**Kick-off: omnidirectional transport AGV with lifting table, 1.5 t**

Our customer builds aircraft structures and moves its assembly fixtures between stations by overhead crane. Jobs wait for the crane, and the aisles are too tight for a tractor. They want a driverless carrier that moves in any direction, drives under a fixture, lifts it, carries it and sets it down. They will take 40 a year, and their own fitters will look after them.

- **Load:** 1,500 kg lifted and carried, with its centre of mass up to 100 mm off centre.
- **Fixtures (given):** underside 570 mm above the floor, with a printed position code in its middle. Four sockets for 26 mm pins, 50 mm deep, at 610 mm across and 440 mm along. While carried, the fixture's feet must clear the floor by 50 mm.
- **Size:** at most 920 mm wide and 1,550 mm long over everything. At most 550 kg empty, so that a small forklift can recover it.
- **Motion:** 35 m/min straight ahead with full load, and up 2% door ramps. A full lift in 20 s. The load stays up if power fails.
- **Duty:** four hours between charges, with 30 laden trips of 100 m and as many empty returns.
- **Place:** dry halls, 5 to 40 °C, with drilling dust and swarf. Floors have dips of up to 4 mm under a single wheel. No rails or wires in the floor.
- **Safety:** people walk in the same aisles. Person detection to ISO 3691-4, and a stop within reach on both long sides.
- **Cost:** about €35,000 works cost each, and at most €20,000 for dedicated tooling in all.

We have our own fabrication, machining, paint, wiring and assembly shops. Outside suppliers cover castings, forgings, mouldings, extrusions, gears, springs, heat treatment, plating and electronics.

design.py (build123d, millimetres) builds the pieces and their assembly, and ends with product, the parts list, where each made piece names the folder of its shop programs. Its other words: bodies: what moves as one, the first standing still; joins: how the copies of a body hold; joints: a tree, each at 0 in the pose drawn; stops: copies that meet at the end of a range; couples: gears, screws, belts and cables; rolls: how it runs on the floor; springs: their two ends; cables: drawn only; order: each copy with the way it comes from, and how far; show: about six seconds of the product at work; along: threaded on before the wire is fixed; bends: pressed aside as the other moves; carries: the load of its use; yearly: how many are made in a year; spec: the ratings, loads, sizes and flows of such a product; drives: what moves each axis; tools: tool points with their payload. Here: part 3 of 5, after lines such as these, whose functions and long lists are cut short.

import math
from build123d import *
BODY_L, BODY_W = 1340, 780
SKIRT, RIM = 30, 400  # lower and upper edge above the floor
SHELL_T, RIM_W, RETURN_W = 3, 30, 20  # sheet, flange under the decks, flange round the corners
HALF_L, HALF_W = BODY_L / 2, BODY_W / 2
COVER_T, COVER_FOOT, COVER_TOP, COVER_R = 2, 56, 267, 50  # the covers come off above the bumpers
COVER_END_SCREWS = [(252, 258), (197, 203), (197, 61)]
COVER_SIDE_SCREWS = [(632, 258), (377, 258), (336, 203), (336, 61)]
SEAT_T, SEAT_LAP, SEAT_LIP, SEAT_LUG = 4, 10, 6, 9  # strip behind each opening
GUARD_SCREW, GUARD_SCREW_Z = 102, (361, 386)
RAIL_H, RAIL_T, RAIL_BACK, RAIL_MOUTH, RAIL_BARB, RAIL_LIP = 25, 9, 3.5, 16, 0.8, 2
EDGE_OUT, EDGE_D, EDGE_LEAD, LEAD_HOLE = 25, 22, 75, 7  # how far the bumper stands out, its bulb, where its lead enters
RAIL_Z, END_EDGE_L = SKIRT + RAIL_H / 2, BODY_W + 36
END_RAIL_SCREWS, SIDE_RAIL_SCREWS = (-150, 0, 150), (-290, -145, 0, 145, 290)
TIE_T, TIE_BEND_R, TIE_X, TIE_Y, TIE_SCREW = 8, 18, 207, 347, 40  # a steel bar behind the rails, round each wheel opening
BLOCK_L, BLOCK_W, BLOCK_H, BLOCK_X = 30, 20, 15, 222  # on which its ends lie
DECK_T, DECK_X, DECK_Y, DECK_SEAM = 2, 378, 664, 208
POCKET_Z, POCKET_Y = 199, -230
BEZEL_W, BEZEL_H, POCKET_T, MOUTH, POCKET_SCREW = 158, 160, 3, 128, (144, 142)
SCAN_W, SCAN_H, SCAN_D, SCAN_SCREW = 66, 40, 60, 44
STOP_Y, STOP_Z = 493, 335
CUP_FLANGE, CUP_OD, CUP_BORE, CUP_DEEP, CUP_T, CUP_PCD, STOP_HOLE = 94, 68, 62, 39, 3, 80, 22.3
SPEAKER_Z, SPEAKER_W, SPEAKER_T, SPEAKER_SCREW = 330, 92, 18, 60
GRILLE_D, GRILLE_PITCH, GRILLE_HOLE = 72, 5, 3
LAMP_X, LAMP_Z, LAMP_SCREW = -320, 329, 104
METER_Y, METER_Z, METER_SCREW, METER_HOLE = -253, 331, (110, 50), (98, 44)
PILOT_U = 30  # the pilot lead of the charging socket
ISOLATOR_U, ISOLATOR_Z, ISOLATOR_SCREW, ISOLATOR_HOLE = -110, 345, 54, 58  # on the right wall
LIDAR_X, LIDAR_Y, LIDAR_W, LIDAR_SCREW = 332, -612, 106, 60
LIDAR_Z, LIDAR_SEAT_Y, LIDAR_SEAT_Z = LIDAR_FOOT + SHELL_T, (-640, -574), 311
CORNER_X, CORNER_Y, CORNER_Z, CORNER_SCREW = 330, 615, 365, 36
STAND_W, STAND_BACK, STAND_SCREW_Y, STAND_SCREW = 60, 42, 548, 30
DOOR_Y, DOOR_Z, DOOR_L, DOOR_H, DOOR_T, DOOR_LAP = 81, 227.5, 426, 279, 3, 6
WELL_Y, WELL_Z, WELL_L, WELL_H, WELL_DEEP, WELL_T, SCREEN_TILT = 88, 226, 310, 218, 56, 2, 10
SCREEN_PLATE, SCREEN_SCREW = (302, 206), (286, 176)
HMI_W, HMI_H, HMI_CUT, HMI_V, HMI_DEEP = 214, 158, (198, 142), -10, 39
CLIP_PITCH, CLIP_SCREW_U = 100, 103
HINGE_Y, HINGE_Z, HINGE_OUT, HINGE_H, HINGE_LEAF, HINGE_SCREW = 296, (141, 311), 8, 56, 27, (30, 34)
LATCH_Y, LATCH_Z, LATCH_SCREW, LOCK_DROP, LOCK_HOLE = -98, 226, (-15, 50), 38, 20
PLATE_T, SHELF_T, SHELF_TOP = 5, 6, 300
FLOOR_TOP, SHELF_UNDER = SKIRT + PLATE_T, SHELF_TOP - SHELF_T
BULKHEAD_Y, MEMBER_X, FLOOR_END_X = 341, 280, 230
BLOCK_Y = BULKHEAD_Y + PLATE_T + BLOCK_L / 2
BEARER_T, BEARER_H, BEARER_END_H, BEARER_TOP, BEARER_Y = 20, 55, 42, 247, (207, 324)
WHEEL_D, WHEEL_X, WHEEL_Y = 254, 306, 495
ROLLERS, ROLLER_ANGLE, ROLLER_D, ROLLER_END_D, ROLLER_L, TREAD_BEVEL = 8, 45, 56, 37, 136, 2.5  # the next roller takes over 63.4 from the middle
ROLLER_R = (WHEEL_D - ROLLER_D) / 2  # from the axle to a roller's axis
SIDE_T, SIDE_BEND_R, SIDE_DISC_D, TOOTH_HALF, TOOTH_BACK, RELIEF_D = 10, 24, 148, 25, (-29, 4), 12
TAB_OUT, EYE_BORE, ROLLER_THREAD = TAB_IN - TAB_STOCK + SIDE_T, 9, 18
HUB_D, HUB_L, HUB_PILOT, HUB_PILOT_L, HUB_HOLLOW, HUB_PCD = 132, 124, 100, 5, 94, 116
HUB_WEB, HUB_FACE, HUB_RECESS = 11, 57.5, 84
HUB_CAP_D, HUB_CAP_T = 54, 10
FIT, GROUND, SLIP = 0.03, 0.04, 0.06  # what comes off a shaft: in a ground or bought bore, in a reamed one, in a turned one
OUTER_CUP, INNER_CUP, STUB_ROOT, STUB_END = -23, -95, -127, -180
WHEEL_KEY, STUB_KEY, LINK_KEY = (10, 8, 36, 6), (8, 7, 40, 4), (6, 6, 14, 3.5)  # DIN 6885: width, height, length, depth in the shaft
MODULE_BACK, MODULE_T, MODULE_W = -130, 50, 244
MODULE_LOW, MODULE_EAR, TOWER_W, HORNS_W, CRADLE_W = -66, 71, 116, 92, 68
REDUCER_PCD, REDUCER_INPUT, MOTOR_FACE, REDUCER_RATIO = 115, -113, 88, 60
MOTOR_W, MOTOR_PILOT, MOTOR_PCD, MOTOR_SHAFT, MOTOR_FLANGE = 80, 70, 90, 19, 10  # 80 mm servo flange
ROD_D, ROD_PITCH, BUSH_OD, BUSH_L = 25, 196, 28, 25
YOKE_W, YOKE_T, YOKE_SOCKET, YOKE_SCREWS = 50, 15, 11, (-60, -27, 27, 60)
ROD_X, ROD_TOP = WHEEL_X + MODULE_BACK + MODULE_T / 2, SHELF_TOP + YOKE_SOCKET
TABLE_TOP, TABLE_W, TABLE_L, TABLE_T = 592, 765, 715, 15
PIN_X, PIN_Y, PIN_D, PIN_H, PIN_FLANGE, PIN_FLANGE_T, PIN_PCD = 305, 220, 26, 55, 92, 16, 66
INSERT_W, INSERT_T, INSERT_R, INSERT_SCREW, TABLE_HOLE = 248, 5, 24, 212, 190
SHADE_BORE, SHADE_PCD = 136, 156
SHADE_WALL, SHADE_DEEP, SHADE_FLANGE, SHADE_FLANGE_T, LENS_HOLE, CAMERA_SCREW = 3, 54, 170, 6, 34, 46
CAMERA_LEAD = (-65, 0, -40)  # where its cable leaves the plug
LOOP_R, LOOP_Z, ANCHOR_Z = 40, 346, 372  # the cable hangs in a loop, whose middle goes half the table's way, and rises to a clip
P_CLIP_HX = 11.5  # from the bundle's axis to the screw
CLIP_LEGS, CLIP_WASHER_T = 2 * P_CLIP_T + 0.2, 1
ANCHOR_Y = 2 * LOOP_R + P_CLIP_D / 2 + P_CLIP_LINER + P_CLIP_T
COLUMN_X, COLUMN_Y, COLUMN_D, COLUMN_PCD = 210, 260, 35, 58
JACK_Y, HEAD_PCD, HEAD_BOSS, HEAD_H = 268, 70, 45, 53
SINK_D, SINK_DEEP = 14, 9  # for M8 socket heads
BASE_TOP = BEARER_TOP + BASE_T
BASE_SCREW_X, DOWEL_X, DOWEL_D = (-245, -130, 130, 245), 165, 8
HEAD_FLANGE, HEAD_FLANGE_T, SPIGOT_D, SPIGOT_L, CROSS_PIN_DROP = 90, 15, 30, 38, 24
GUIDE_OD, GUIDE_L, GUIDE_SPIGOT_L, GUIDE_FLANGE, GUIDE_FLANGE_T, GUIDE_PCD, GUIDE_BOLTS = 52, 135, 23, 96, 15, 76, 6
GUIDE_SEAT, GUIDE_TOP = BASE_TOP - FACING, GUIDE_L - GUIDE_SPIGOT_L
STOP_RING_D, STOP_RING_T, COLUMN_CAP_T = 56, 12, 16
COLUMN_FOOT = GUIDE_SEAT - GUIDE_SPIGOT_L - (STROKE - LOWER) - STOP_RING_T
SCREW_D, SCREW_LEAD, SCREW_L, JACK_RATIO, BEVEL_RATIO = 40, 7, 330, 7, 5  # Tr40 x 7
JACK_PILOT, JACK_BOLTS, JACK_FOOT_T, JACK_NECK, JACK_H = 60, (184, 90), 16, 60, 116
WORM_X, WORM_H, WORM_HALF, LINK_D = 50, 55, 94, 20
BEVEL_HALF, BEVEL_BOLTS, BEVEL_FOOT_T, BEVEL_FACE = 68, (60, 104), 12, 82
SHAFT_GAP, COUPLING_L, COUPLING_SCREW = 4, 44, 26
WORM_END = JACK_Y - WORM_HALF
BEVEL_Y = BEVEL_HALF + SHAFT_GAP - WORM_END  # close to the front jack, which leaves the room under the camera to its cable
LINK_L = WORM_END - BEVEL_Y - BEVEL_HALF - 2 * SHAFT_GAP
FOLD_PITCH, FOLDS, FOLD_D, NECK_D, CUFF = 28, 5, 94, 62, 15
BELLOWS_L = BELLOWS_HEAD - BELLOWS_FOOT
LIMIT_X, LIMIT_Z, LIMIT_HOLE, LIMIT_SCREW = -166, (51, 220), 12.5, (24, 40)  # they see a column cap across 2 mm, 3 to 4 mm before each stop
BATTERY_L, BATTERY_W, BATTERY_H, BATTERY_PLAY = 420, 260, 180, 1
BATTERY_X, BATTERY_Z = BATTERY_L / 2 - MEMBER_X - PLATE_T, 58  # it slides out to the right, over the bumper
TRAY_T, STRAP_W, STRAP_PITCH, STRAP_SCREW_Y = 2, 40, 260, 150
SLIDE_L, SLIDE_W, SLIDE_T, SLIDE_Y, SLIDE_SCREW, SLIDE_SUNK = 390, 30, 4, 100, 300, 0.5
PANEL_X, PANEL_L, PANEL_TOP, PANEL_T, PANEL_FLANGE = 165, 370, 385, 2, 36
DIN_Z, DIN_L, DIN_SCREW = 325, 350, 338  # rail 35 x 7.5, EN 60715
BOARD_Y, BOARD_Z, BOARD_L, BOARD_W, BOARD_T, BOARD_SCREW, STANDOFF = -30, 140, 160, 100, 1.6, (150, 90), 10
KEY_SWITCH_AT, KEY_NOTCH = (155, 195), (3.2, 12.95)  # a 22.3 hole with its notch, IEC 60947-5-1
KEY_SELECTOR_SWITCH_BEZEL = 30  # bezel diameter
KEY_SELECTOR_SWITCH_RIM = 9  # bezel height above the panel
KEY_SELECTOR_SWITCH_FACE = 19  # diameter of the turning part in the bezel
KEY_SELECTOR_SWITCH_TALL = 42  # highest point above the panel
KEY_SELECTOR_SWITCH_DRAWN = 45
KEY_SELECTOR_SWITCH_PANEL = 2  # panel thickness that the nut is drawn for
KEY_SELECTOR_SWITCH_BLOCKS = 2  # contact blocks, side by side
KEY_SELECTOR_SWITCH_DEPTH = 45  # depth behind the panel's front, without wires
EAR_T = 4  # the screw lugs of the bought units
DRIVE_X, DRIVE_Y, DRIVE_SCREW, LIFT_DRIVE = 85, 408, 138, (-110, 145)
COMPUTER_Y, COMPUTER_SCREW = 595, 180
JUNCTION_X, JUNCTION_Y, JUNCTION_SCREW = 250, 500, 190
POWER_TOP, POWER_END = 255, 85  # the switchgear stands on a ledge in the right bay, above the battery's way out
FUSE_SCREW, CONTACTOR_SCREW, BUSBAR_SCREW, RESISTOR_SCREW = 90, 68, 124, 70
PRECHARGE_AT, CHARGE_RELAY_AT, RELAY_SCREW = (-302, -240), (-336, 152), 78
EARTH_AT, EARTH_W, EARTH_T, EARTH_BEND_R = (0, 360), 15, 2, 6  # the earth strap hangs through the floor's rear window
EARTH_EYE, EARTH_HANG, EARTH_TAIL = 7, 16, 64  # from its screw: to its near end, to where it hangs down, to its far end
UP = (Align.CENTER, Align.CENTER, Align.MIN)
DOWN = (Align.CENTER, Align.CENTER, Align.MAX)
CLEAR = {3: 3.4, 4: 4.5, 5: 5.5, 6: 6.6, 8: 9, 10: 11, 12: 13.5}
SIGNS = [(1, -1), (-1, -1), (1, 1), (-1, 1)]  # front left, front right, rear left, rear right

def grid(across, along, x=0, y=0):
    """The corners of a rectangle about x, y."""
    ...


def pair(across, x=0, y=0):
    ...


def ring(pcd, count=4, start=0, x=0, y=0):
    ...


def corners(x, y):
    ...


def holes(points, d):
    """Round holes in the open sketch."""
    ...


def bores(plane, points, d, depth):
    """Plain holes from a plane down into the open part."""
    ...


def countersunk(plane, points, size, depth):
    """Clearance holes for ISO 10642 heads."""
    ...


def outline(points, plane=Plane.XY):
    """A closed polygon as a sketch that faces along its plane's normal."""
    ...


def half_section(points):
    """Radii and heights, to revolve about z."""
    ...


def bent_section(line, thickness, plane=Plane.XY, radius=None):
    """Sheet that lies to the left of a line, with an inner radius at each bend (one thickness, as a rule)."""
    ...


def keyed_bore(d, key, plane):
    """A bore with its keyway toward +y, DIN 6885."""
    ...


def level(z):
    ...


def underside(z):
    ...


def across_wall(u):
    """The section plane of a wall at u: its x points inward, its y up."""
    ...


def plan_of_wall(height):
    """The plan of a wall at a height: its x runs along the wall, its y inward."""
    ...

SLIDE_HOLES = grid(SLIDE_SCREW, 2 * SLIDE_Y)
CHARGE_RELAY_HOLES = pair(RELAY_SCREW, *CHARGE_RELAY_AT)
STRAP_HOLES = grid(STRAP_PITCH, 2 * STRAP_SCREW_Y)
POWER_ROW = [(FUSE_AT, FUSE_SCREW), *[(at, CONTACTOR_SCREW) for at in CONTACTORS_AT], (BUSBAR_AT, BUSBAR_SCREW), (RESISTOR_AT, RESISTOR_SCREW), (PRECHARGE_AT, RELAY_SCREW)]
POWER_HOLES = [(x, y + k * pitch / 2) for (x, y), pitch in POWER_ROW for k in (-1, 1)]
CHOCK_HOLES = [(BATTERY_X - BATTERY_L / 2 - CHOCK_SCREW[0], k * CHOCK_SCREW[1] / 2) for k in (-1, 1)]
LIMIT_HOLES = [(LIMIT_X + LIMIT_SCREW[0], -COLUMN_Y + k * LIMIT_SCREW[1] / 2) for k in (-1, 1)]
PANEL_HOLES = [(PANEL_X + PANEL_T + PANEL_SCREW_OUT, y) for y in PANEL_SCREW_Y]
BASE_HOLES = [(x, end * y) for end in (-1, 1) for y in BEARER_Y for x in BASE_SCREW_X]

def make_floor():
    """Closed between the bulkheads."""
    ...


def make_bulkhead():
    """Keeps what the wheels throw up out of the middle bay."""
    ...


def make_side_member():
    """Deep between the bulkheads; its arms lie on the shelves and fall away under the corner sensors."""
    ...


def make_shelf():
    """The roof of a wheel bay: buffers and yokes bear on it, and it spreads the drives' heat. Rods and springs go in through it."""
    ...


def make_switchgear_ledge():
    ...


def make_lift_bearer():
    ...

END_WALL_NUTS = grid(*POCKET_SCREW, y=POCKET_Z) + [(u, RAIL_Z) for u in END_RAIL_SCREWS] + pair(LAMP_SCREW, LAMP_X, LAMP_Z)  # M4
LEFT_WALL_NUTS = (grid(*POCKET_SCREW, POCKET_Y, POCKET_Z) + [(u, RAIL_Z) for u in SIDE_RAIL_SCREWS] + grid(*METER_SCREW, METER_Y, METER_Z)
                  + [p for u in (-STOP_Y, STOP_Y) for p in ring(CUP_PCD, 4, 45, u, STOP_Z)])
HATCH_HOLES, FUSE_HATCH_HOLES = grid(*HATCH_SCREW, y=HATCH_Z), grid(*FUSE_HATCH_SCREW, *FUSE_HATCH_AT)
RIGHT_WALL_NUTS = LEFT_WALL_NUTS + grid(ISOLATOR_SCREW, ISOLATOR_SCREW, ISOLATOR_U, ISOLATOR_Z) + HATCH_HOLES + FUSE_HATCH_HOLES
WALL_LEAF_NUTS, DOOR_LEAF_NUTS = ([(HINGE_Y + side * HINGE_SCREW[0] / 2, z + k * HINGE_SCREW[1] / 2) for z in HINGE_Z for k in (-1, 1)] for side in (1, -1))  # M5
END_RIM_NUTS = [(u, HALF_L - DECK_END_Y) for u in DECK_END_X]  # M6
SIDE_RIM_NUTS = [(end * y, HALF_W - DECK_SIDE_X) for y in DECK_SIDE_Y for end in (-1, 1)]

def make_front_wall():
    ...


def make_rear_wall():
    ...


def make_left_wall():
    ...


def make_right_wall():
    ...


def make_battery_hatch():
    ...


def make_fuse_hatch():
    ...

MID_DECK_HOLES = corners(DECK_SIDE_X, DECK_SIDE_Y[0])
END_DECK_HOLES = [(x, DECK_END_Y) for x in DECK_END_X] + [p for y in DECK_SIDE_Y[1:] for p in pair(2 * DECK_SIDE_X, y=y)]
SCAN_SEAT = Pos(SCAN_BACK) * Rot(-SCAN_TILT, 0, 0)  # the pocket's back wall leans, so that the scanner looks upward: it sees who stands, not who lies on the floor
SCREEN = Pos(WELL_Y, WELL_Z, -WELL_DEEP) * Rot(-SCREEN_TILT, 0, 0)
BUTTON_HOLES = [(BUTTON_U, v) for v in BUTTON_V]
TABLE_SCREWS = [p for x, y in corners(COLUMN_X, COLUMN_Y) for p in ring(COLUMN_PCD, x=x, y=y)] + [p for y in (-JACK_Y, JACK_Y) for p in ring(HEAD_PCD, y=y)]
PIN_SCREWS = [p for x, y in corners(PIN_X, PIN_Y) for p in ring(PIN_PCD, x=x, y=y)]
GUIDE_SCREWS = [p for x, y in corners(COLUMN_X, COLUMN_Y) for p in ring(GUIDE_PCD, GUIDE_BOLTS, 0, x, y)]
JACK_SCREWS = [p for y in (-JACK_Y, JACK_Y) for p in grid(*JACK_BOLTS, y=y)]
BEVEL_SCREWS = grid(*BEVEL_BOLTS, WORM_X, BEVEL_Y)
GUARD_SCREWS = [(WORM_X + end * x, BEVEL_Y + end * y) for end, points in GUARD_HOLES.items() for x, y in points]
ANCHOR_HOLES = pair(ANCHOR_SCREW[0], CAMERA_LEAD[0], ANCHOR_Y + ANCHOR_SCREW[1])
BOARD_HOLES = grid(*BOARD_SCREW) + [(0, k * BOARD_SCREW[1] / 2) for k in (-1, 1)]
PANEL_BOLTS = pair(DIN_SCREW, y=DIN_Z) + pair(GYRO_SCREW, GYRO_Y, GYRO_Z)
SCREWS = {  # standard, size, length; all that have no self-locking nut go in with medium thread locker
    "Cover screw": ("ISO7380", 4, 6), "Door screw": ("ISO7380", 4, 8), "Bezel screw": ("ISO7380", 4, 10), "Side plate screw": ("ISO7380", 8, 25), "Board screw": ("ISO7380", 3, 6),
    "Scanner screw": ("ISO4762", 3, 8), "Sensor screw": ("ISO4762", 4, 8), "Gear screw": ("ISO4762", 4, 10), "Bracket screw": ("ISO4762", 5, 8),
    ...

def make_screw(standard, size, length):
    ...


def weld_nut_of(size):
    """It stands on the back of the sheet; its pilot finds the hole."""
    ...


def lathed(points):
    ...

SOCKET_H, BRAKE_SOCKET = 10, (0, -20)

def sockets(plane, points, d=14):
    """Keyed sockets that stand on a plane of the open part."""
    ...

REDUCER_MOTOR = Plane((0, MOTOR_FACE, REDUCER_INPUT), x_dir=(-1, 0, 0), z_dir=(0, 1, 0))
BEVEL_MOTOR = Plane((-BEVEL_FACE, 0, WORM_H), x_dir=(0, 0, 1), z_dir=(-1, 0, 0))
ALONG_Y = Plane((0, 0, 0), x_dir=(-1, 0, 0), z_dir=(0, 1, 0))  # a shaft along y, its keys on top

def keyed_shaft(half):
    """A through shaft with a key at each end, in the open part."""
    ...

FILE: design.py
COUPLING_SIDE = Plane.ZY.offset(22)  # its set screws lie a quarter turn from the keys


def make_coupling():
    with BuildPart() as coupling:
        Cylinder(22, COUPLING_L)
        with Locations((0, 0, -2), (0, 0, 2)):  # the gaps beside its diaphragm
            Cylinder(22, 1.5, mode=Mode.SUBTRACT)
        Cylinder(17, COUPLING_L)
        extrude(keyed_bore(LINK_D, LINK_KEY, level(-COUPLING_L / 2)), COUPLING_L, mode=Mode.SUBTRACT)
        bores(COUPLING_SIDE, pair(COUPLING_SCREW), 5, 14)
    return coupling.part


JACK_THRUST = (WORM_H - 28, WORM_H + 14)  # a bearing 51110 below the worm wheel and one above


def make_jack_case():
    worm = Plane(Pos(WORM_X, 62, WORM_H) * ALONG_Y.location)
    with BuildPart() as case:
        with BuildSketch():
            RectangleRounded(JACK_BOLTS[0] + 24, JACK_BOLTS[1] + 28, 10)
            holes(grid(*JACK_BOLTS), CLEAR[10])
        extrude(amount=JACK_FOOT_T)
        revolve(half_section([(0, -6), (JACK_PILOT / 2 - FIT, -6), (JACK_PILOT / 2 - FIT, 0), (55, 0), (55, 88), (48, 88), (48, JACK_H - CUFF - 2),
                              (JACK_NECK / 2, JACK_H - CUFF - 2), (JACK_NECK / 2, JACK_H), (0, JACK_H)]), Axis.Z)
        with Locations(worm):
            Cylinder(27, 124, align=DOWN)
        low, high = JACK_THRUST
        revolve(half_section([(0, -6), (21, -6), (21, 12), (25.05, 12), (25.05, low), (35, low), (35, low + 12), (43, low + 12), (43, high + 2), (35, high + 2), (35, high + 14),
                              (25.05, high + 14), (25.05, 98), (21, 98), (21, JACK_H), (0, JACK_H)]), Axis.Z, mode=Mode.SUBTRACT)
        bores(worm, [(0, 0)], LINK_D + 0.05, 124)
        bores(worm.offset(-30), [(0, 0)], 32, 64)
    return case.part


def make_jack_wheel():
    """The bronze worm wheel, whose bore is the nut."""
    low, high = JACK_THRUST
    bore = SCREW_D / 2 + 0.05
    return lathed([(bore, 13), (25, 13), (25, low + 14), (39, low + 14), (39, WORM_H - 8), (36.5, WORM_H - 2), (36.5, WORM_H + 2), (39, WORM_H + 8), (39, high), (25, high), (25, 97), (bore, 97)])


def make_jack_worm():
    with BuildPart() as worm:
        keyed_shaft(WORM_HALF)
        Cylinder(12.6, 63.8)
    return worm.part


def make_jack_spindle():
    with BuildPart() as spindle:
        Cylinder(SCREW_D / 2, SCREW_L, align=DOWN)
        Cylinder((SPIGOT_D - FIT) / 2, SPIGOT_L, align=UP)
        chamfer(spindle.edges().group_by(Axis.Z)[0] + spindle.edges().group_by(Axis.Z)[-1], 1.5)
        bores(Plane.YZ.offset(SPIGOT_D / 2), [(0, HEAD_H - CROSS_PIN_DROP)], DOWEL_D, SPIGOT_D)
    return spindle.part


def make_bellows():
    outside = [(JACK_NECK / 2 + 1.5, 0)]
    for fold in range(FOLDS):
        z = 2 + fold * FOLD_PITCH
        outside += [(FOLD_D / 2, z + FOLD_PITCH / 2), (NECK_D / 2 + 1, z + FOLD_PITCH)]
    outside += [(FOLD_D / 2 - 5, BELLOWS_L - 6), (HEAD_BOSS / 2 + 1.5, BELLOWS_L)]
    inside = [(r - 1.5, z) for r, z in outside]
    inside[-2:] = [(FOLD_D / 2 - 9, BELLOWS_L - 6.5), (HEAD_BOSS / 2 + 0.1, BELLOWS_L - 1.5), (HEAD_BOSS / 2 + 0.1, BELLOWS_L)]
    with BuildPart() as bellows:
        revolve(half_section(outside + inside[::-1]), Axis.Z)
        seam = [(r + 1, z) for r, z in outside[1:-1]] + [(r - 0.5, z) for r, z in outside[-2:0:-1]]
        extrude(outline([(-r, z) for r, z in seam], Plane.YZ), 1.5, both=True)
    return bellows.part


def clip_of(d):
    """A hose clip: the slots in its band, the worm's housing and its hexagon head."""
    worm = Pos(0, -d / 2 - 4, 5) * Rot(0, 90, 0)
    with BuildPart() as clip:
        Cylinder(d / 2 + 0.8, 10, align=UP)
        with Locations((0, 0, 5)):
            with PolarLocations(d / 2, 16, -45, 110):
                Box(4, 1.2, 5, mode=Mode.SUBTRACT)
        with Locations(worm):
            Cylinder(4.5, 20)
        with BuildSketch(Plane(worm).offset(10)):
            RegularPolygon(3.5, 6, major_radius=False)
        extrude(amount=4)
        Cylinder(d / 2, 10, align=UP, mode=Mode.SUBTRACT)
    return clip.part


# ================================================================ bought sensors and controls
def block(width, height, depth, radius, z=0, at=(0, 0), mode=Mode.ADD):
    """A rounded block from z upward (downward, if depth is negative), in the open part."""
    with BuildSketch(level(z)) as face:
        with Locations(at):
            RectangleRounded(width, height, radius)
    extrude(face.sketch, depth, mode=mode)


def lidar_foot():
    """The seam on which the housing sits rises toward the back."""
    with BuildPart() as foot:
        block(LIDAR_W, LIDAR_W, 40, 20)
        split(bisect_by=Plane(Pos(0, 0, 22) * Rot(8, 0, 0)), keep=Keep.BOTTOM)
    return foot.part


def make_lidar_base():
    with BuildPart() as base:
        add(lidar_foot())
        bores(underside(0), grid(LIDAR_SCREW, LIDAR_SCREW), 5, 9)
    return base.part


def make_lidar_housing():
    with BuildPart() as housing:
        for z, width, radius in ((46, LIDAR_W, 20), (47, LIDAR_W - 4, 19), (66, 86, 14)):
            with BuildSketch(level(z)):
                RectangleRounded(width, width, radius)
        loft(ruled=True)
        block(LIDAR_W, LIDAR_W, 46, 20)
        add(lidar_foot(), mode=Mode.SUBTRACT)
        for at in pair(66, y=-33):  # its two status lamps
            block(24, 24, 7, 11.5, 59, at)
        bores(Plane.XZ.offset(LIDAR_W / 2), pair(12, 18, 30), 9, 1)  # its two keys
        sockets(Plane.ZY.offset(LIDAR_W / 2), [(33, -14), (33, 14)])
    return housing.part


def make_lidar_window():
    return lathed([(0, 66), (41, 66), (39, 120), (0, 120)])


def make_lidar_cap():
    with BuildPart() as cap:
        block(84, 84, 14, 12, 120)
        chamfer(cap.edges().group_by(Axis.Z)[0], 3)
    return cap.part


CORNER_SOCKET = Plane((-23.3, -23.3, 14), z_dir=(-1, -1, 0))


def make_corner_scanner_base():
    with BuildPart() as base:
        Box(66, 66, 46, align=UP, rotation=(0, 0, 45))
        fillet(base.edges().filter_by(Axis.Z), 3)
        bores(underside(0), pair(CORNER_SCREW), 4, 8)
        sockets(CORNER_SOCKET, [(0, 0)])
        with Locations(Plane((23.3, 23.3, 26), x_dir=(0, 0, 1), z_dir=(1, 1, 0))):  # its status window
            Box(20, 44, 1.5, mode=Mode.SUBTRACT)
    return base.part


def make_corner_scanner_head():
    with BuildPart() as head:
        with Locations((0, 0, 46)):
            Box(66, 66, 5, align=UP, rotation=(0, 0, 45))
            fillet(head.edges().filter_by(Axis.Z), 3)
            Cone(30, 25, 52, align=UP)
        with Locations(*[(x, y, 51) for x, y in ring(80)]):  # the screws of its lid
            Cylinder(2.5, 1.2, align=UP)
    return head.part


def make_antenna():
    with BuildPart() as antenna:
        Cone(28, 23, 60, align=UP)
        fillet(antenna.edges().group_by(Axis.Z)[-1], 8)
        bores(underside(0), pair(CORNER_SCREW), 4, 8)
        sockets(Plane.YZ.offset(26), [(0, 12)], 10)
    return antenna.part


def make_scanner_body():
    """Its back lies at z = 0; it hangs upside down."""
    with BuildPart() as body:
        Box(SCAN_W, SCAN_H, SCAN_D, align=UP)
        fillet(body.edges().filter_by(Axis.Y).group_by(Axis.Z)[-1], 5)
        bores(underside(0), pair(SCAN_SCREW), 3, 7)
        bores(level(SCAN_D), [(-12, 0), (0, 0), (12, 0)], 3, 0.5)  # lamps and key
        Cylinder(5, SOCKET_H, align=DOWN)  # the gland of its lead
        bores(underside(-SOCKET_H), [(0, 0)], 5, 6)
    return body.part


def make_scanner_hood():
    with BuildPart() as hood:
        with Locations(Pos(0, -SCAN_H / 2, SCAN_D / 2) * Rot(90, 0, 0)):
            Cone(26, 19, 46, align=UP)
    return hood.part


def make_camera():
    with BuildPart() as camera:
        block(60, 60, -42, 5)
        Cylinder(LENS_HOLE / 2 - 1, 6, align=UP)
        bores(Plane.XY, grid(CAMERA_SCREW, CAMERA_SCREW), 4, 8)
        sockets(Plane.ZY.offset(30), [(-14, 0)])
    return camera.part


def make_camera_plug():
    """Angled, so that it sinks through the deck's keyhole with the camera"""
    with BuildPart() as plug:
        with Locations(Plane.ZY.offset(34).location * Pos(-14, 0)):
            Cylinder(4.5, 6, align=UP)
            with Locations((0, 0, 6)):
                Cylinder(7.5, 32, align=UP)
        with Locations(CAMERA_LEAD):
            Cylinder(6, 26, align=UP)
    return plug.part


def make_speaker():
    rows = range(-8, 9)
    grille = [(GRILLE_PITCH * (i + j % 2 / 2), GRILLE_PITCH * j) for i in rows for j in rows]
    with BuildPart() as speaker:
        block(SPEAKER_W + 2, SPEAKER_W + 4, 4, 6)  # its back flange
        block(SPEAKER_W - 2, SPEAKER_W, SPEAKER_T, 5)
        chamfer(speaker.edges().group_by(Axis.Z)[-1], 1.5)
        bores(level(SPEAKER_T), [at for at in grille if math.hypot(*at) < GRILLE_D / 2], GRILLE_HOLE, 2)
        bores(underside(0), pair(SPEAKER_SCREW), 4, 8)
    return speaker.part


def make_lamp_base():
    with BuildPart() as base:
        block(120, 24, 3, 2)
        bores(level(3), pair(LAMP_SCREW), CLEAR[4], 3)
    return base.part


def make_lamp_lens():
    with BuildPart() as lens:
        block(92, 17, 7, 3, 3)
        bores(level(10), [(14 * k - 35, 0) for k in range(6)], 10, 1)
    return lens.part


def make_meter():
    with BuildPart() as meter:
        block(126, 64, 3, 2)
        block(METER_HOLE[0] - 1, METER_HOLE[1] - 1, -32, 3)
        block(METER_HOLE[0] - 7, METER_HOLE[1] - 7, -10, 2, 3, mode=Mode.SUBTRACT)
        bores(level(3), grid(*METER_SCREW), CLEAR[4], 3)
        sockets(underside(-32), pair(40))
    return meter.part


def make_charging_socket():
    with BuildPart() as socket:
        block(126, 64, 3, 2)
        block(METER_HOLE[0] - 1, METER_HOLE[1] - 1, -26, 3)
        block(70, 30, -20, 4, 3, mode=Mode.SUBTRACT)
        sockets(level(-17), pair(34), 12)
        bores(level(3), grid(*METER_SCREW), CLEAR[4], 3)
        sockets(underside(-26), [(0, 0)], 18)
        sockets(underside(-26), [(PILOT_U, 0)], 10)
    return socket.part


def make_socket_flap():
    with BuildPart() as flap:
        block(82, 40, 3, 6, 3)
        chamfer(flap.edges().group_by(Axis.Z)[-1], 1)
    return flap.part


ISOLATOR_ENTRIES = {name: Pos(0, 0, -55) * turn * Pos(0, 0, ISOLATOR_HOLE / 2 - 10) for name, turn in (("in", Rot(90, 0, 0)), ("out", Rot(0, 90, 0)))}


def make_isolator():
    """Its knob lies sunk in the bezel, out of the way of what the carrier passes"""
    with BuildPart() as switch:
        block(68, 68, 3, 5)
        Cylinder(ISOLATOR_HOLE / 2 - 0.5, 70, align=DOWN)
        bores(level(3), [(0, 0)], 52, 18)
        block(10, 44, 17, 4, -15)
        bores(level(3), grid(ISOLATOR_SCREW, ISOLATOR_SCREW), CLEAR[4], 3)
        for entry in ISOLATOR_ENTRIES.values():
            bores(Plane(entry).offset(10), [(0, 0)], 12, 10)
    return switch.part


def make_stop_body():
    with BuildPart() as body:
        Cylinder(29.5 / 2, 11, align=UP)
        Cylinder(11, 13, align=DOWN)
    return body.part


def make_stop_head():
    with BuildPart() as head:
        with Locations((0, 0, 20)):
            Cylinder(20, 19, align=UP)
        fillet(head.edges().group_by(Axis.Z)[-1], 9)
        with Locations((0, 0, 11)):
            Cylinder(9, 9, align=UP)
    return head.part


def make_stop_contacts():
    with BuildPart() as contacts:
        block(29.5, 29.5, -6, 2, -13)
        block(20, 38, -28, 1, -19)
        bores(underside(-47), grid(10, 28), 6.5, 5)
    return contacts.part


# The key switch behind the door
def make_key_selector_switch_head():
    with BuildPart() as head:
        with Locations((0, 0, KEY_SELECTOR_SWITCH_RIM / 2)):
            Cylinder(KEY_SELECTOR_SWITCH_BEZEL / 2, KEY_SELECTOR_SWITCH_RIM)
        chamfer(head.edges().group_by(Axis.Z)[-1], 1.5)
        with Locations((0, 0, -8)):
            Cylinder(11, 16)  # M22 barrel through the panel
        with Locations((0, 11.5, -0.4 * KEY_SELECTOR_SWITCH_PANEL)):
            Box(3, 2.4, 0.8 * KEY_SELECTOR_SWITCH_PANEL)  # lug that sits in the hole's notch
        with Locations((0, 0, KEY_SELECTOR_SWITCH_RIM / 2 + 1)):
            Cylinder(KEY_SELECTOR_SWITCH_FACE / 2 + 0.15, KEY_SELECTOR_SWITCH_RIM - 2, mode=Mode.SUBTRACT)  # pocket for the turning part
        with Locations((0, 0, -9)):
            Cylinder(8, 14, mode=Mode.SUBTRACT)
    return head.part


def make_key_selector_switch_nut():
    with BuildPart() as nut:
        with Locations((0, 0, -KEY_SELECTOR_SWITCH_PANEL - 2.5)):
            Cylinder(14.3, 5)
            Cylinder(11, 5, mode=Mode.SUBTRACT)
            with PolarLocations(14.6, 12):
                Cylinder(1.2, 5, mode=Mode.SUBTRACT)  # grips for the ring spanner
    return nut.part


def make_key_selector_switch_lock():
    with BuildPart() as lock:
        with Locations((0, 0, KEY_SELECTOR_SWITCH_RIM / 2 + 1.75)):
            Cylinder(KEY_SELECTOR_SWITCH_FACE / 2, KEY_SELECTOR_SWITCH_RIM - 0.5)
        chamfer(lock.edges().group_by(Axis.Z)[-1], 0.6)
        with Locations((0, 0, (KEY_SELECTOR_SWITCH_RIM + KEY_SELECTOR_SWITCH_TALL) / 2 - 6)):
            Box(2, 8, KEY_SELECTOR_SWITCH_TALL - KEY_SELECTOR_SWITCH_RIM - 12)  # the key's blade
        with BuildSketch(Plane.YZ):
            with Locations((0, KEY_SELECTOR_SWITCH_TALL - 10)):
                RectangleRounded(24, 20, 7)
            with Locations((0, KEY_SELECTOR_SWITCH_TALL - 5)):
                Circle(2.5, mode=Mode.SUBTRACT)  # for a key ring
        extrude(amount=1, both=True)
    return lock.part.rotate(Axis.Z, KEY_SELECTOR_SWITCH_DRAWN)


def make_key_selector_switch_contacts():
    deep = KEY_SELECTOR_SWITCH_DEPTH - 20
    with BuildPart() as block:
        with Locations((0, 0, -16)):
            Box(30, 34, 8)  # carrier, clamped on the barrel
        with Locations((0, 0, -14)):
            Cylinder(11.05, 4, mode=Mode.SUBTRACT)
        with Locations((0, 0, -20 - deep / 2)):
            with GridLocations(20, 1, KEY_SELECTOR_SWITCH_BLOCKS, 1):
                Box(9.8, 40, deep)
        with Locations((0, 0, -KEY_SELECTOR_SWITCH_DEPTH)):
            with GridLocations(20, 30, KEY_SELECTOR_SWITCH_BLOCKS, 2):
                Cylinder(3.3, 8, mode=Mode.SUBTRACT)
        with Locations((0, 0, -KEY_SELECTOR_SWITCH_DEPTH + 3)):
            with GridLocations(20, 30, KEY_SELECTOR_SWITCH_BLOCKS, 2):
                Cylinder(2.9, 2)  # terminal screws
                with Locations((0, 0, -1)):
                    Box(5, 0.8, 1.2, mode=Mode.SUBTRACT)
        with Locations((0, 0, -KEY_SELECTOR_SWITCH_DEPTH + 8)):
            with GridLocations(20, 40, KEY_SELECTOR_SWITCH_BLOCKS, 2):
                Box(5, 8, 4, mode=Mode.SUBTRACT)  # wire entries
    return block.part


def make_contact_edge(length):
    """A hollow rubber bulb with a contact strip inside; its foot catches behind the rail's lips."""
    foot, neck, bulb = RAIL_MOUTH / 2 + RAIL_BARB, RAIL_MOUTH / 2, EDGE_OUT - EDGE_D / 2
    with BuildPart() as edge:
        with BuildSketch(across_wall(0)):
            with Locations((-bulb, 0)):
                Circle(EDGE_D / 2)
            Rectangle(2 * RAIL_T, RAIL_H, mode=Mode.SUBTRACT)
            half = [(-RAIL_BACK, neck - 1), (-RAIL_BACK - 2, foot), (RAIL_LIP - RAIL_T, foot), (RAIL_LIP - RAIL_T, neck), (-RAIL_T, neck), (-RAIL_T, EDGE_D / 2), (-bulb, EDGE_D / 2)]
            add(outline(half + [(w, -v) for w, v in half[::-1]]))
            holes([(-bulb - 2, 0)], 11)
        extrude(amount=length / 2, both=True)
    return edge.part


HMI_SOCKET = Plane((70, 14.5 - HMI_CUT[1] / 2, -28), z_dir=(0, -1, 0))


def make_panel_frame():
    """The touch panel's case; its display and its key strip lie in the front."""
    with BuildPart() as panel:
        block(HMI_W, HMI_H, 6, 4)
        block(HMI_CUT[0] - 1, HMI_CUT[1] - 1, -HMI_DEEP, 2)
        block(HMI_W - 10, HMI_H - 10, -1, 2, 6, mode=Mode.SUBTRACT)
        with Locations(*[(u, v, -10) for u, v in grid(HMI_CUT[0] - 1, CLIP_PITCH)]):  # slots for the clips
            Box(6, 12, 4, mode=Mode.SUBTRACT)
        block(HMI_CUT[0], 2 * 14.5, 21, 1, -HMI_DEEP, (0, -HMI_CUT[1] / 2), Mode.SUBTRACT)  # the step for its sockets
        sockets(HMI_SOCKET, [(0, 0)])
    return panel.part


def make_panel_foil():
    with BuildPart() as foil:
        block(HMI_W - 10, HMI_H - 10, 1, 2, 5)
        block(174, 106, 1, 1, 5, (0, 14), Mode.SUBTRACT)
        for k in range(8):
            block(16, 15, 0.6, 2, 6, (22 * k - 77, -57))
    return foil.part


def make_panel_display():
    """The resistive touch film over the display."""
    with BuildPart() as display:
        block(172, 104, 0.6, 1, 5, (0, 14))
    return display.part


def make_panel_clip():
    """Hooks into a slot of the case; its screw presses on the back of the screen plate"""
    with BuildPart() as clip:
        block(9, 16, -10, 1, -5)
        with Locations((-4.5, 0, -10)):
            Box(6, 12, 4)
        bores(level(-5), [(0, 0)], 5, 10)
    return clip.part


def make_push_button():
    with BuildPart() as button:
        Cylinder(8, 2, align=UP)
        Cylinder(6, 18, align=DOWN)
        bores(level(2), [(0, 0)], 9, 1)
    return button.part


def hinge_leaf(side, thickness, knuckles):
    """One leaf of the door hinge, whose pin runs along y. The leaves meet face to face when it is wide open."""
    with BuildPart() as leaf:
        block(HINGE_LEAF - 5.2, HINGE_H, -thickness, 2, at=(side * (HINGE_LEAF + 5.2) / 2, 0))
        for v, length in knuckles:
            with Locations((0, v, 0)):
                Cylinder(4.8, length, rotation=(90, 0, 0))
                Box(8, length, 4, align=(Align.MIN if side > 0 else Align.MAX, Align.CENTER, Align.MAX))
        Cylinder(2.5 if side > 0 else 2.55, HINGE_H, rotation=(90, 0, 0), mode=Mode.ADD if side > 0 else Mode.SUBTRACT)
        countersunk(Plane.XY, [(side * HINGE_SCREW[0] / 2, k * HINGE_SCREW[1] / 2) for k in (-1, 1)], 5, thickness)
    return leaf.part


def make_fixed_leaf():
    return hinge_leaf(1, HINGE_OUT, [(-21, 14), (21, 14)])


def make_door_leaf():
    return hinge_leaf(-1, HINGE_OUT - DOOR_T, [(0, 27.8)])


CAM_FACE, CAM_T = -DOOR_T - SHELL_T - 0.6, 4  # the cam sweeps behind the wall; three coats of powder take 0.25 of its play


def make_latch_handle():
    """The grip and the barrel of the door's quarter-turn lock."""
    with BuildPart() as handle:
        extrude(outline([(65, 0), (55, 13), (-55, 13), (-65, 0)], Plane.YZ), 14, both=True)
        chamfer(handle.edges().group_by(Axis.Z)[-1].filter_by(Axis.Y), 3)
        bores(level(13), [(0, 38)], 14, 1.5)
        bores(underside(0), [(0, -v) for v in LATCH_SCREW], 4, 7)
        with Locations((0, -LOCK_DROP)):
            Cylinder(LOCK_HOLE / 2 - 0.3, -CAM_FACE - 0.1, align=DOWN)
        bores(level(13), [(0, -LOCK_DROP)], 12.1, 13 - CAM_FACE)
        with Locations((-1, -LOCK_DROP - 1, 10)):  # the quarter that the cylinder's lug sweeps
            Cylinder(10.5, 3, 90, align=(Align.MIN, Align.MIN, Align.MIN), mode=Mode.SUBTRACT)
    return handle.part


def make_lock_cylinder():
    with BuildPart() as lock:
        with Locations((0, 0, 13)):
            Cylinder(6, 13 - CAM_FACE, align=DOWN)
            Box(8, 8, 13 - CAM_FACE + 1.5, align=DOWN)
            Box(8.5, 2, 2.9, align=(Align.MIN, Align.CENTER, Align.MAX))
            Box(1.5, 7, 4, align=DOWN, mode=Mode.SUBTRACT)
        bores(underside(CAM_FACE - 1.5), [(0, 0)], 4, 9)
    return lock.part


def make_lock_cam():
    with BuildPart() as cam:
        block(52, 18, -CAM_T, 8, CAM_FACE, (-16, 0))
        chamfer(cam.edges().group_by(Axis.Z)[-1], 2)  # draws the door shut
        Box(8, 8, 1.5 - CAM_FACE, align=DOWN, mode=Mode.SUBTRACT)
        bores(level(CAM_FACE), [(0, 0)], CLEAR[4], CAM_T)
    return cam.part


def make_limit_switch():
    with BuildPart() as switch:
        with Locations((0, 0, -14)):
            Cylinder(6, 50, align=UP)
    return switch.part


# ================================================================ bought power and control gear
DRIVE_H, DRIVE_PORTS = 38, {"bus in": (-48, -15), "bus out": (-48, 15), "power": (-15, 0), "safe in": (2, -19), "safe out": (2, 19), "encoder": (18, 0), "motor": (46, 0)}
JUNCTION_H, JUNCTION_PORTS = 22, [(19 * k - 76, 0) for k in range(9)]
COMPUTER_H, COMPUTER_PORTS = 48, [(36 * k - 54, -25) for k in range(4)]  # under the hood, where there is room for the plugs
CONTACTOR_H, FUSE_H, BUSBAR_H, RESISTOR_H = 56, 26, 30, 16
RELAY_H, RELAY_PORTS = 32, {"in": (-21, 0), "coil": (0, 0), "out": (21, 0)}
CHOPPER_H, CHOPPER_PORT = 22, (70, 0)
HANDLE_L, HANDLE_OUT, HANDLE_T = 120, 45, 10
BUSBAR_PORTS = [(22 * k - 44, v) for v in (-14, 14) for k in range(5)]
BATTERY_PORTS = {"plus": (-ISOLATOR_U, 150), "minus": (-70, 150), "charge": (70, 150), "data": (-30, 150)}
FUSE_PORTS = {"out": (-26, 0), "control": (0, 0), "in": (26, 0)}
DIN_H = 7.5
DIN_GEAR = {  # place on the rail, width, height, depth
    "Breaker": (-128, 18, 84, 70), "Converter": (-85, 50, 110, 96), "Terminal row": (-5, 84, 56, 64), "Safety relay": (62, 45, 100, 96),
    "Brake relay": (97, 22.5, 100, 96), "Torque relay": (121, 22.5, 100, 96), "Ethernet switch": (148, 30, 110, 96)}


def boxed(screws, size, width, height, ports, d=14):
    """A unit with a lug at each end and its sockets on top."""
    with BuildPart() as unit:
        block(screws + 3 * size, width, EAR_T, 3)
        block(screws - 3 * size, width, height, 3)
        bores(level(EAR_T), pair(screws), CLEAR[size], EAR_T)
        if ports:
            sockets(level(height), ports, d)
    return unit.part


def make_servo_drive():
    with BuildPart() as drive:
        add(boxed(DRIVE_SCREW, 4, 68, DRIVE_H, list(DRIVE_PORTS.values()), 16))
        with Locations(*[(10 * k - 50, v, 8) for k in range(11) for v in (-34, 34)]):  # cooling fins
            Box(5, 10, DRIVE_H, align=UP, mode=Mode.SUBTRACT)
    return drive.part

def make_contactor():
    with BuildPart() as contactor:
        block(CONTACTOR_SCREW + 14, 20, EAR_T, 8)
        Cylinder(26, CONTACTOR_H, align=UP)
        bores(level(EAR_T), pair(CONTACTOR_SCREW), CLEAR[5], EAR_T)
        with Locations(*[(x, 0, CONTACTOR_H) for x, _ in pair(28)]):
            Cylinder(4, 14, align=UP)
        sockets(Plane.XZ.offset(25), [(0, 24)], 10)
    return contactor.part


def make_battery():
    with BuildPart() as battery:
        Box(BATTERY_L, BATTERY_W, BATTERY_H, align=UP)
        fillet(battery.edges(), 5)
        sockets(Plane.ZY.offset(BATTERY_L / 2), [(z, y) for y, z in BATTERY_PORTS.values()], 22)
        with BuildSketch(level(BATTERY_H / 2)):  # its bow handle
            with Locations((-BATTERY_L / 2, 0)):
                RectangleRounded(2 * HANDLE_OUT, HANDLE_L, 18)
                RectangleRounded(2 * (HANDLE_OUT - HANDLE_T), HANDLE_L - 2 * HANDLE_T, 8, mode=Mode.SUBTRACT)
        extrude(amount=HANDLE_T, both=True)
    return battery.part


def make_earth_strap():
    """A braid that trails on the ground and drains the charge which the insulating treads leave on the frame."""
    line = [(-EARTH_EYE, 0), (EARTH_HANG, 0), (EARTH_HANG, -FLOOR_TOP), (EARTH_TAIL, -FLOOR_TOP)]
    with BuildPart() as strap:
        extrude(bent_section(line, EARTH_T, Plane.YZ, EARTH_BEND_R), EARTH_W / 2, both=True)
        bores(level(EARTH_T), [(0, 0)], CLEAR[5], EARTH_T)
    return strap.part


def make_din_rail():
    half = [(13.5, 0), (13.5, DIN_H - 1), (17.5, DIN_H - 1), (17.5, DIN_H), (12.5, DIN_H), (12.5, 1)]
    with BuildPart() as rail:
        extrude(outline(half + [(-v, w) for v, w in half[::-1]], Plane.YZ), DIN_L / 2, both=True)
        bores(level(1), pair(DIN_SCREW), CLEAR[4], 1)
    return rail.part


def din_unit(name):
    """Its foot clips over the rail's flanges; its plugs sit in steps above and below."""
    _, width, height, depth = DIN_GEAR[name]
    with BuildPart() as unit:
        block(width, height, depth, 1.5, DIN_H - 3)
        with Locations((0, 0, DIN_H)):
            Box(width, 35, 1, align=DOWN, mode=Mode.SUBTRACT)
            Box(width, 33.6, 3, align=DOWN, mode=Mode.SUBTRACT)
        for deep in range(22, depth - 6, 18):
            with Locations((0, -height / 2, deep), (0, height / 2, deep)):
                Box(width - 6, 12, 11, mode=Mode.SUBTRACT)
    return unit.part


# ================================================================ places
def spots(frame, points, z=0):
    return [frame * Pos(x, y, z) for x, y in points]


def behind(frame, points, z):
    """For screws that go in from the other side."""
    return [place * FLIP for place in spots(frame, points, z)]


def facing(origin, x, z):
    return Plane(origin, x_dir=x, z_dir=z).location


HERE, FLIP = Location(), Rot(0, 180, 0)
ENDS = [Rot(0, 0, 180), HERE]  # front and rear, for pieces that are drawn toward +y
FRONT, REAR = (facing((0, end * HALF_L, 0), (-end, 0, 0), (0, end, 0)) for end in (-1, 1))
LEFT, RIGHT = (facing((side * HALF_W, 0, 0), (0, side, 0), (side, 0, 0)) for side in (1, -1))
END_WALLS, SIDE_WALLS = [FRONT, REAR], [LEFT, RIGHT]
RAILS = [wall * Pos(0, RAIL_Z) for wall in END_WALLS + SIDE_WALLS]
POCKETS = [wall * Pos(u, POCKET_Z) for wall, u in ((FRONT, 0), (REAR, 0), (LEFT, POCKET_Y), (RIGHT, POCKET_Y))]
CUPS = [wall * Pos(u, STOP_Z) for wall in SIDE_WALLS for u in (-STOP_Y, STOP_Y)]
LAMPS = [wall * Pos(LAMP_X, LAMP_Z) for wall in END_WALLS]
METER, CHARGER, ISOLATOR = LEFT * Pos(METER_Y, METER_Z), RIGHT * Pos(METER_Y, METER_Z), RIGHT * Pos(ISOLATOR_U, ISOLATOR_Z)
LIDAR = Pos(LIDAR_X, LIDAR_Y, LIDAR_Z)
STANDS = [ENDS[0] * Pos(CORNER_X, CORNER_Y, CORNER_Z), Pos(CORNER_X, CORNER_Y, CORNER_Z), Pos(-CORNER_X, CORNER_Y, CORNER_Z)]
GUARDS = [Pos(x * HALF_W, y * HALF_L) * Rot(0, 0, turn) for x, y, turn in ((-1, -1, -90), (1, 1, 90), (-1, 1, 180))]
TIES = [Pos(x * HALF_W, y * HALF_L, RAIL_Z) * Rot(90 + 90 * y, 90 - 90 * x, 0) for x, y in SIGNS]
TIE_ENDS = [p for rail, u in zip(RAILS, (BLOCK_X, BLOCK_X, BLOCK_Y, BLOCK_Y)) for p in spots(rail, pair(2 * u))]
GUARD_LEGS = [(FRONT, -1, HALF_W), (RIGHT, 1, HALF_L), (REAR, -1, HALF_W), (LEFT, 1, HALF_L), (REAR, 1, HALF_W), (RIGHT, -1, HALF_L)]
TABS = [wall * Pos(end * (half - GUARD_SCREW), 0, -SHELL_T - SEAT_T / 2) * (FLIP if end < 0 else HERE) for wall, end, half in GUARD_LEGS]
SEATS = [wall * Pos(0, 0, -SHELL_T - SEAT_T / 2) * turn for wall in END_WALLS + SIDE_WALLS for turn in (HERE, FLIP)]
HINGES = [LEFT * Pos(HINGE_Y, z, HINGE_OUT) for z in HINGE_Z]
HMI, LATCH = LEFT * SCREEN * Pos(0, HMI_V, WELL_T), LEFT * Pos(LATCH_Y, LATCH_Z, DOOR_T)
CLIPS = [HMI * turn * Pos(CLIP_SCREW_U, k * CLIP_PITCH / 2) for turn in ENDS for k in (-1, 1)]
BUTTONS = spots(LEFT * SCREEN, BUTTON_HOLES, WELL_T)

AXLES = [facing((x * WHEEL_X, y * WHEEL_Y, WHEEL_D / 2), (0, x, 0), (x, 0, 0)) for x, y in SIGNS]
HANDS = [x * y for x, y in SIGNS]  # seen from above, the top rollers make an X
ROLLER_PLACES = [axle * Rot(0, 0, 360 * k / ROLLERS) * Pos(0, ROLLER_R) * Rot(0, hand * ROLLER_ANGLE, 0) for axle, hand in zip(AXLES, HANDS) for k in range(ROLLERS)]
ROLLER_ENDS = [place * turn for place in ROLLER_PLACES for turn in (HERE, FLIP)]
SIDE_PLATES = {hand: [axle * turn * Pos(0, 0, HUB_L / 2) for axle, h in zip(AXLES, HANDS) if h == hand for turn in (HERE, FLIP)] for hand in (1, -1)}
MODULES = [axle * Pos(0, 0, MODULE_BACK) for axle in AXLES]
TAPERS = [place for axle in AXLES for place in (axle * Pos(0, 0, OUTER_CUP), axle * Pos(0, 0, INNER_CUP) * FLIP)]
MOTORS = [module * REDUCER_MOTOR.location for module in MODULES]
RODS = [Pos(x * ROD_X, y * (WHEEL_Y + k * ROD_PITCH / 2)) for x, y in SIGNS for k in (-1, 1)]
KEEPERS = [Pos(x * ROD_X, y * WHEEL_Y, SHELF_TOP) * Rot(0, 0, 90) for x, y in SIGNS]
LOWER_YOKES = [Pos(0, 0, FLOOR_TOP + YOKE_T - SHELF_TOP) * place for place in KEEPERS]
EAR_TOP = WHEEL_D / 2 + MODULE_EAR

TABLE, BASE = Pos(0, 0, TABLE_TOP), Pos(0, 0, BASE_TOP)
COLUMNS = [Pos(x, y) for x, y in corners(COLUMN_X, COLUMN_Y)]
JACKS = [Pos(0, end * JACK_Y) for end in (-1, 1)]
BEVEL = Pos(WORM_X, BEVEL_Y, BASE_TOP)
LIFT_MOTOR = BEVEL * BEVEL_MOTOR.location
LINE = Pos(WORM_X, 0, BASE_TOP + WORM_H) * ALONG_Y.location  # the shaft line through both worms
LINK = LINE * Pos(0, 0, WORM_END - SHAFT_GAP - LINK_L / 2)
COUPLINGS = [LINE * Pos(0, 0, SHAFT_GAP / 2 - WORM_END), *[LINK * Pos(0, 0, end * (LINK_L + SHAFT_GAP) / 2) for end in (-1, 1)]]
ANCHOR = Pos(CAMERA_LEAD[0], ANCHOR_Y, BASE_TOP)
CABLE_CLIP = Pos(CAMERA_LEAD[0], ANCHOR_Y, ANCHOR_Z) * Plane.XZ.location
LIMITS = [facing((LIMIT_X, -COLUMN_Y, z), (0, 1, 0), (1, 0, 0)) for z in LIMIT_Z]
CAMERA = Pos(0, 0, TABLE_TOP - SHADE_DEEP - SHADE_WALL)

BATTERY, TRAY = Pos(BATTERY_X, 0, BATTERY_Z), Pos(BATTERY_X, 0, FLOOR_TOP)
PANEL = facing((PANEL_X + PANEL_T, 0, 0), (0, 1, 0), (1, 0, 0))
BOARD, KEY_SWITCH = PANEL * Pos(BOARD_Y, BOARD_Z, STANDOFF), PANEL * Pos(*KEY_SWITCH_AT)
DRIVES = [Pos(x * DRIVE_X, y * DRIVE_Y, SHELF_TOP) * Rot(0, 0, 90 - 90 * x) for x, y in SIGNS] + [Pos(*LIFT_DRIVE, BASE_TOP) * Rot(0, 0, 180)]
COMPUTERS = [end * Pos(0, COMPUTER_Y, SHELF_TOP) for end in ENDS]
JUNCTIONS = [Pos(JUNCTION_X, end * JUNCTION_Y, SHELF_TOP) * Rot(0, 0, end * 90) for end in (-1, 1)]
FUSE, CONTACTOR_1, CONTACTOR_2, BUSBAR, RESISTOR, PRECHARGE = (Pos(*at, POWER_TOP) * Rot(0, 0, 90) for at, _ in POWER_ROW)
CHARGE_RELAY, CHOPPER = Pos(*CHARGE_RELAY_AT, FLOOR_TOP), Pos(-JUNCTION_X, -JUNCTION_Y, SHELF_TOP) * Rot(0, 0, 90)
MEMBERS = [facing((side * MEMBER_X, 0, 0), (0, side, 0), (side, 0, 0)) for side in (1, -1)]
FLOOR = Pos(0, 0, FLOOR_TOP)
COVER_SINK = COVER_T - SHELL_T

NUT_PLACES = {  # the weld nuts of each size, by the sheet that carries them
    4: {"Front wall-1": behind(FRONT, END_WALL_NUTS, -SHELL_T), "Rear wall-1": behind(REAR, END_WALL_NUTS, -SHELL_T),
        "Left wall-1": behind(LEFT, LEFT_WALL_NUTS, -SHELL_T), "Right wall-1": behind(RIGHT, RIGHT_WALL_NUTS, -SHELL_T),
        "Lidar seat-1": behind(LEFT, [(y, LIDAR_SEAT_Z) for y in LIDAR_SEAT_Y], -2 * SHELL_T), "Screen well-1": behind(LEFT * SCREEN, grid(*SCREEN_SCREW), -WELL_T)},
    5: {"Left wall-1": behind(LEFT, WALL_LEAF_NUTS, -SHELL_T), "Door-1": behind(LEFT, DOOR_LEAF_NUTS, 0)},
    6: {f"{name} wall-1": behind(wall * plan_of_wall(RIM).location, nuts, -SHELL_T)
        for name, wall, nuts in (("Front", FRONT, END_RIM_NUTS), ("Rear", REAR, END_RIM_NUTS), ("Left", LEFT, SIDE_RIM_NUTS), ("Right", RIGHT, SIDE_RIM_NUTS))}}

FASTENINGS = {  # each kind of screw, set by set
    "Cover screw": {
        **{f"cover {n}": spots(wall, [(end * u, z) for end in (1, -1) for u, z in (COVER_END_SCREWS if n < 2 else COVER_SIDE_SCREWS)], COVER_SINK)
           + [p for w, end, half in GUARD_LEGS if w is wall for p in spots(wall, [(end * (half - GUARD_SCREW), z) for z in GUARD_SCREW_Z], COVER_SINK)]
           for n, wall in enumerate(END_WALLS + SIDE_WALLS)}},
    "Door screw": {"screen plate": spots(LEFT * SCREEN, grid(*SCREEN_SCREW), WELL_T), "cam": behind(LATCH, [(0, -LOCK_DROP)], CAM_FACE - CAM_T)},
    "Bezel screw": {
        **{f"pocket {n}": spots(place, grid(*POCKET_SCREW), POCKET_T) for n, place in enumerate(POCKETS)},
        **{f"cup {n}": spots(place, ring(CUP_PCD, 4, 45), CUP_T) for n, place in enumerate(CUPS)},
        **{f"lamp {n}": spots(place, pair(LAMP_SCREW), 3) for n, place in enumerate(LAMPS)},
        "meter": spots(METER, grid(*METER_SCREW), 3), "charger": spots(CHARGER, grid(*METER_SCREW), 3), "isolator": spots(ISOLATOR, grid(ISOLATOR_SCREW, ISOLATOR_SCREW), 3),
        "hatch": spots(RIGHT, HATCH_HOLES + FUSE_HATCH_HOLES, COVER_T), "rail": spots(PANEL, PANEL_BOLTS[:2], 1), "lidar seat": spots(LEFT, [(y, LIDAR_SEAT_Z) for y in LIDAR_SEAT_Y])},
    "Side plate screw": {f"plate {n} {k}": spots(axle * turn, ring(HUB_PCD, ROLLERS, 180 / ROLLERS), HUB_L / 2 + SIDE_T) for n, axle in enumerate(AXLES) for k, turn in enumerate((HERE, FLIP))},
    "Board screw": {"board": spots(BOARD, BOARD_HOLES, BOARD_T)},
    "Scanner screw": {f"scanner {n}": behind(place * SCAN_SEAT, pair(SCAN_SCREW), -POCKET_T) for n, place in enumerate(POCKETS)},
    "Sensor screw": {
        **{f"corner {n}": behind(place, pair(CORNER_SCREW), -SHELL_T) for n, place in enumerate(STANDS)},
        "speaker": behind(FRONT, pair(SPEAKER_SCREW, y=SPEAKER_Z), -SHELL_T), "camera": spots(CAMERA, grid(CAMERA_SCREW, CAMERA_SCREW), SHADE_WALL),
        "latch": behind(LATCH, [(0, v) for v in LATCH_SCREW], -DOOR_T), "shaft guards": spots(BASE, GUARD_SCREWS, COVER_T)},
    "Gyro screw": {"gyro": spots(PANEL, PANEL_BOLTS[2:], EAR_T)},
    "Gear screw": {"shelf gear": [p for places, pitch in ((DRIVES[:4], DRIVE_SCREW), (COMPUTERS, COMPUTER_SCREW), ([*JUNCTIONS, CHOPPER], JUNCTION_SCREW)) for place in places for p in spots(place, pair(pitch), EAR_T)],
                   "lift drive": spots(DRIVES[4], pair(DRIVE_SCREW), EAR_T)},
    "Bracket screw": {"lidar": behind(LIDAR, grid(LIDAR_SCREW, LIDAR_SCREW), -SHELL_T), "limit bracket": spots(FLOOR, LIMIT_HOLES, SHELL_T),
                      "panel": spots(FLOOR, PANEL_HOLES, PANEL_T), "chock": spots(FLOOR, CHOCK_HOLES, SHELL_T),
                      "anchor": spots(BASE, ANCHOR_HOLES, SHELL_T), "cable clip": [CABLE_CLIP * Pos(P_CLIP_HX, 0, CLIP_LEGS + CLIP_WASHER_T)],
                      "earth strap": spots(FLOOR, [EARTH_AT], EARTH_T)},
    "Switchgear screw": {"switchgear": spots(HERE, POWER_HOLES, POWER_TOP + EAR_T), "charge relay": spots(FLOOR, CHARGE_RELAY_HOLES, EAR_T),
                         "stands": [p for place in STANDS for p in spots(place, pair(STAND_SCREW, y=STAND_SCREW_Y - CORNER_Y), SHELF_TOP + SHELL_T - CORNER_Z)]},
    "Deck screw": {"decks": spots(HERE, MID_DECK_HOLES, RIM + DECK_T + 1.6) + [p for end in ENDS for p in spots(end, END_DECK_HOLES, RIM + DECK_T + 1.6)]},
    "Motor screw": {f"motor {n}": spots(place, ring(MOTOR_PCD, 4, 45), MOTOR_FLANGE) for n, place in enumerate([*MOTORS, LIFT_MOTOR])},
    "Guide screw": {"guides": spots(HERE, GUIDE_SCREWS, GUIDE_SEAT + GUIDE_FLANGE_T)},
    "Keeper screw": {"keepers": [p for place in KEEPERS for p in spots(place, pair(ROD_PITCH), YOKE_T)]},
    "Lower yoke screw": {"lower yokes": [place * Pos(x, 0) for place in LOWER_YOKES for x in YOKE_SCREWS]},
    "Upper yoke screw": {"upper yokes": [place * Pos(x, 0, YOKE_T) for place in KEEPERS for x in YOKE_SCREWS]},
    "Tie screw": {"ties": TIE_ENDS},
    "Slide screw": {"slides": spots(BATTERY, SLIDE_HOLES, -SLIDE_SUNK)},
    "Strap screw": {"straps": spots(TRAY, STRAP_HOLES, 3 * TRAY_T)},
    "Table screw": {"table": spots(TABLE, TABLE_SCREWS, -SINK_DEEP)},
    "Base screw": {"base": spots(BASE, BASE_HOLES), "bevel": spots(BASE, BEVEL_SCREWS, BEVEL_FOOT_T)},
    "Reducer screw": {f"reducer {n}": spots(place, ring(REDUCER_PCD, 4, 45), MODULE_T - SINK_DEEP) for n, place in enumerate(MODULES)},
    "Jack screw": {"jacks": spots(BASE, JACK_SCREWS, JACK_FOOT_T)},
    "Hub bolt": {f"hub {n}": [axle * Pos(0, 0, HUB_FACE + HUB_CAP_T)] for n, axle in enumerate(AXLES)},
    "Roller bolt": {f"roller {k + 1}": [place * turn * Pos(0, 0, TAB_OUT) for turn in (HERE, FLIP)] for k, place in enumerate(ROLLER_PLACES)},
    "Set screw": {"couplings": [p for place in COUPLINGS for p in spots(place * COUPLING_SIDE.location, pair(COUPLING_SCREW), (LINK_D - FIT) / 2 + 10 - 22)],
                  "clips": [clip * Pos(0, 0, -WELL_T - 10) * FLIP for clip in CLIPS]},
    "Rail screw": {f"rail {n}": spots(place, [(u, 0) for u in (END_RAIL_SCREWS if n < 2 else SIDE_RAIL_SCREWS)], RAIL_BACK) for n, place in enumerate(RAILS)}
    | {f"rail ends {n}": spots(place, pair((BODY_W if n < 2 else BODY_L) - 2 * TIE_SCREW), RAIL_BACK) for n, place in enumerate(RAILS)},
    "Shade screw": {"shade": spots(TABLE, ring(SHADE_PCD, 4, 45))},
    "Flush screw": {"insert": spots(TABLE, grid(INSERT_SCREW, INSERT_SCREW)), "door leaves": spots(LEFT, DOOR_LEAF_NUTS, HINGE_OUT)},
    "Hinge screw": {"wall leaves": spots(LEFT, WALL_LEAF_NUTS, HINGE_OUT)},
    "Pin screw": {"pins": spots(TABLE, PIN_SCREWS, PIN_FLANGE_T)},
    "Column screw": {"caps": [place * Pos(0, 0, COLUMN_FOOT - COLUMN_CAP_T) * FLIP for place in COLUMNS]}}


def screws(kind):
    screw = make_screw(*SCREWS[kind])
    return [place * screw for places in FASTENINGS[kind].values() for place in places]


def placed(piece, places, shift=HERE):
    return [place * shift * piece for place in places]


def up(z):
    return Pos(0, 0, z)


if __name__ == "__main__":
    assembly = Compound(children=[
        up(SKIRT) * make_floor(),  # Floor-1
        *placed(make_bulkhead(), ENDS, facing((0, BULKHEAD_Y, FLOOR_TOP), (-1, 0, 0), (0, 1, 0))),  # Bulkhead
        *placed(make_shelf(), ENDS, up(SHELF_UNDER)),  # Shelf
        *placed(make_side_member(), MEMBERS),  # Side member
        *placed(make_lift_bearer(), [end * Pos(0, y, BEARER_TOP) for end in ENDS for y in BEARER_Y]),  # Lift bearer
        up(POWER_TOP) * make_switchgear_ledge(),  # Switchgear ledge-1
        FRONT * make_front_wall(),  # Front wall-1
        REAR * make_rear_wall(),  # Rear wall-1
        LEFT * make_left_wall(),  # Left wall-1
        RIGHT * make_right_wall(),  # Right wall-1
        *placed(weld_nut_of(4), sum(NUT_PLACES[4].values(), [])),  # Weld nut M4
        *placed(weld_nut_of(5), sum(NUT_PLACES[5].values(), [])),  # Weld nut M5
        *placed(weld_nut_of(6), sum(NUT_PLACES[6].values(), [])),  # Weld nut M6
        RIGHT * make_battery_hatch(),  # Battery hatch-1
        RIGHT * make_fuse_hatch(),  # Fuse hatch-1
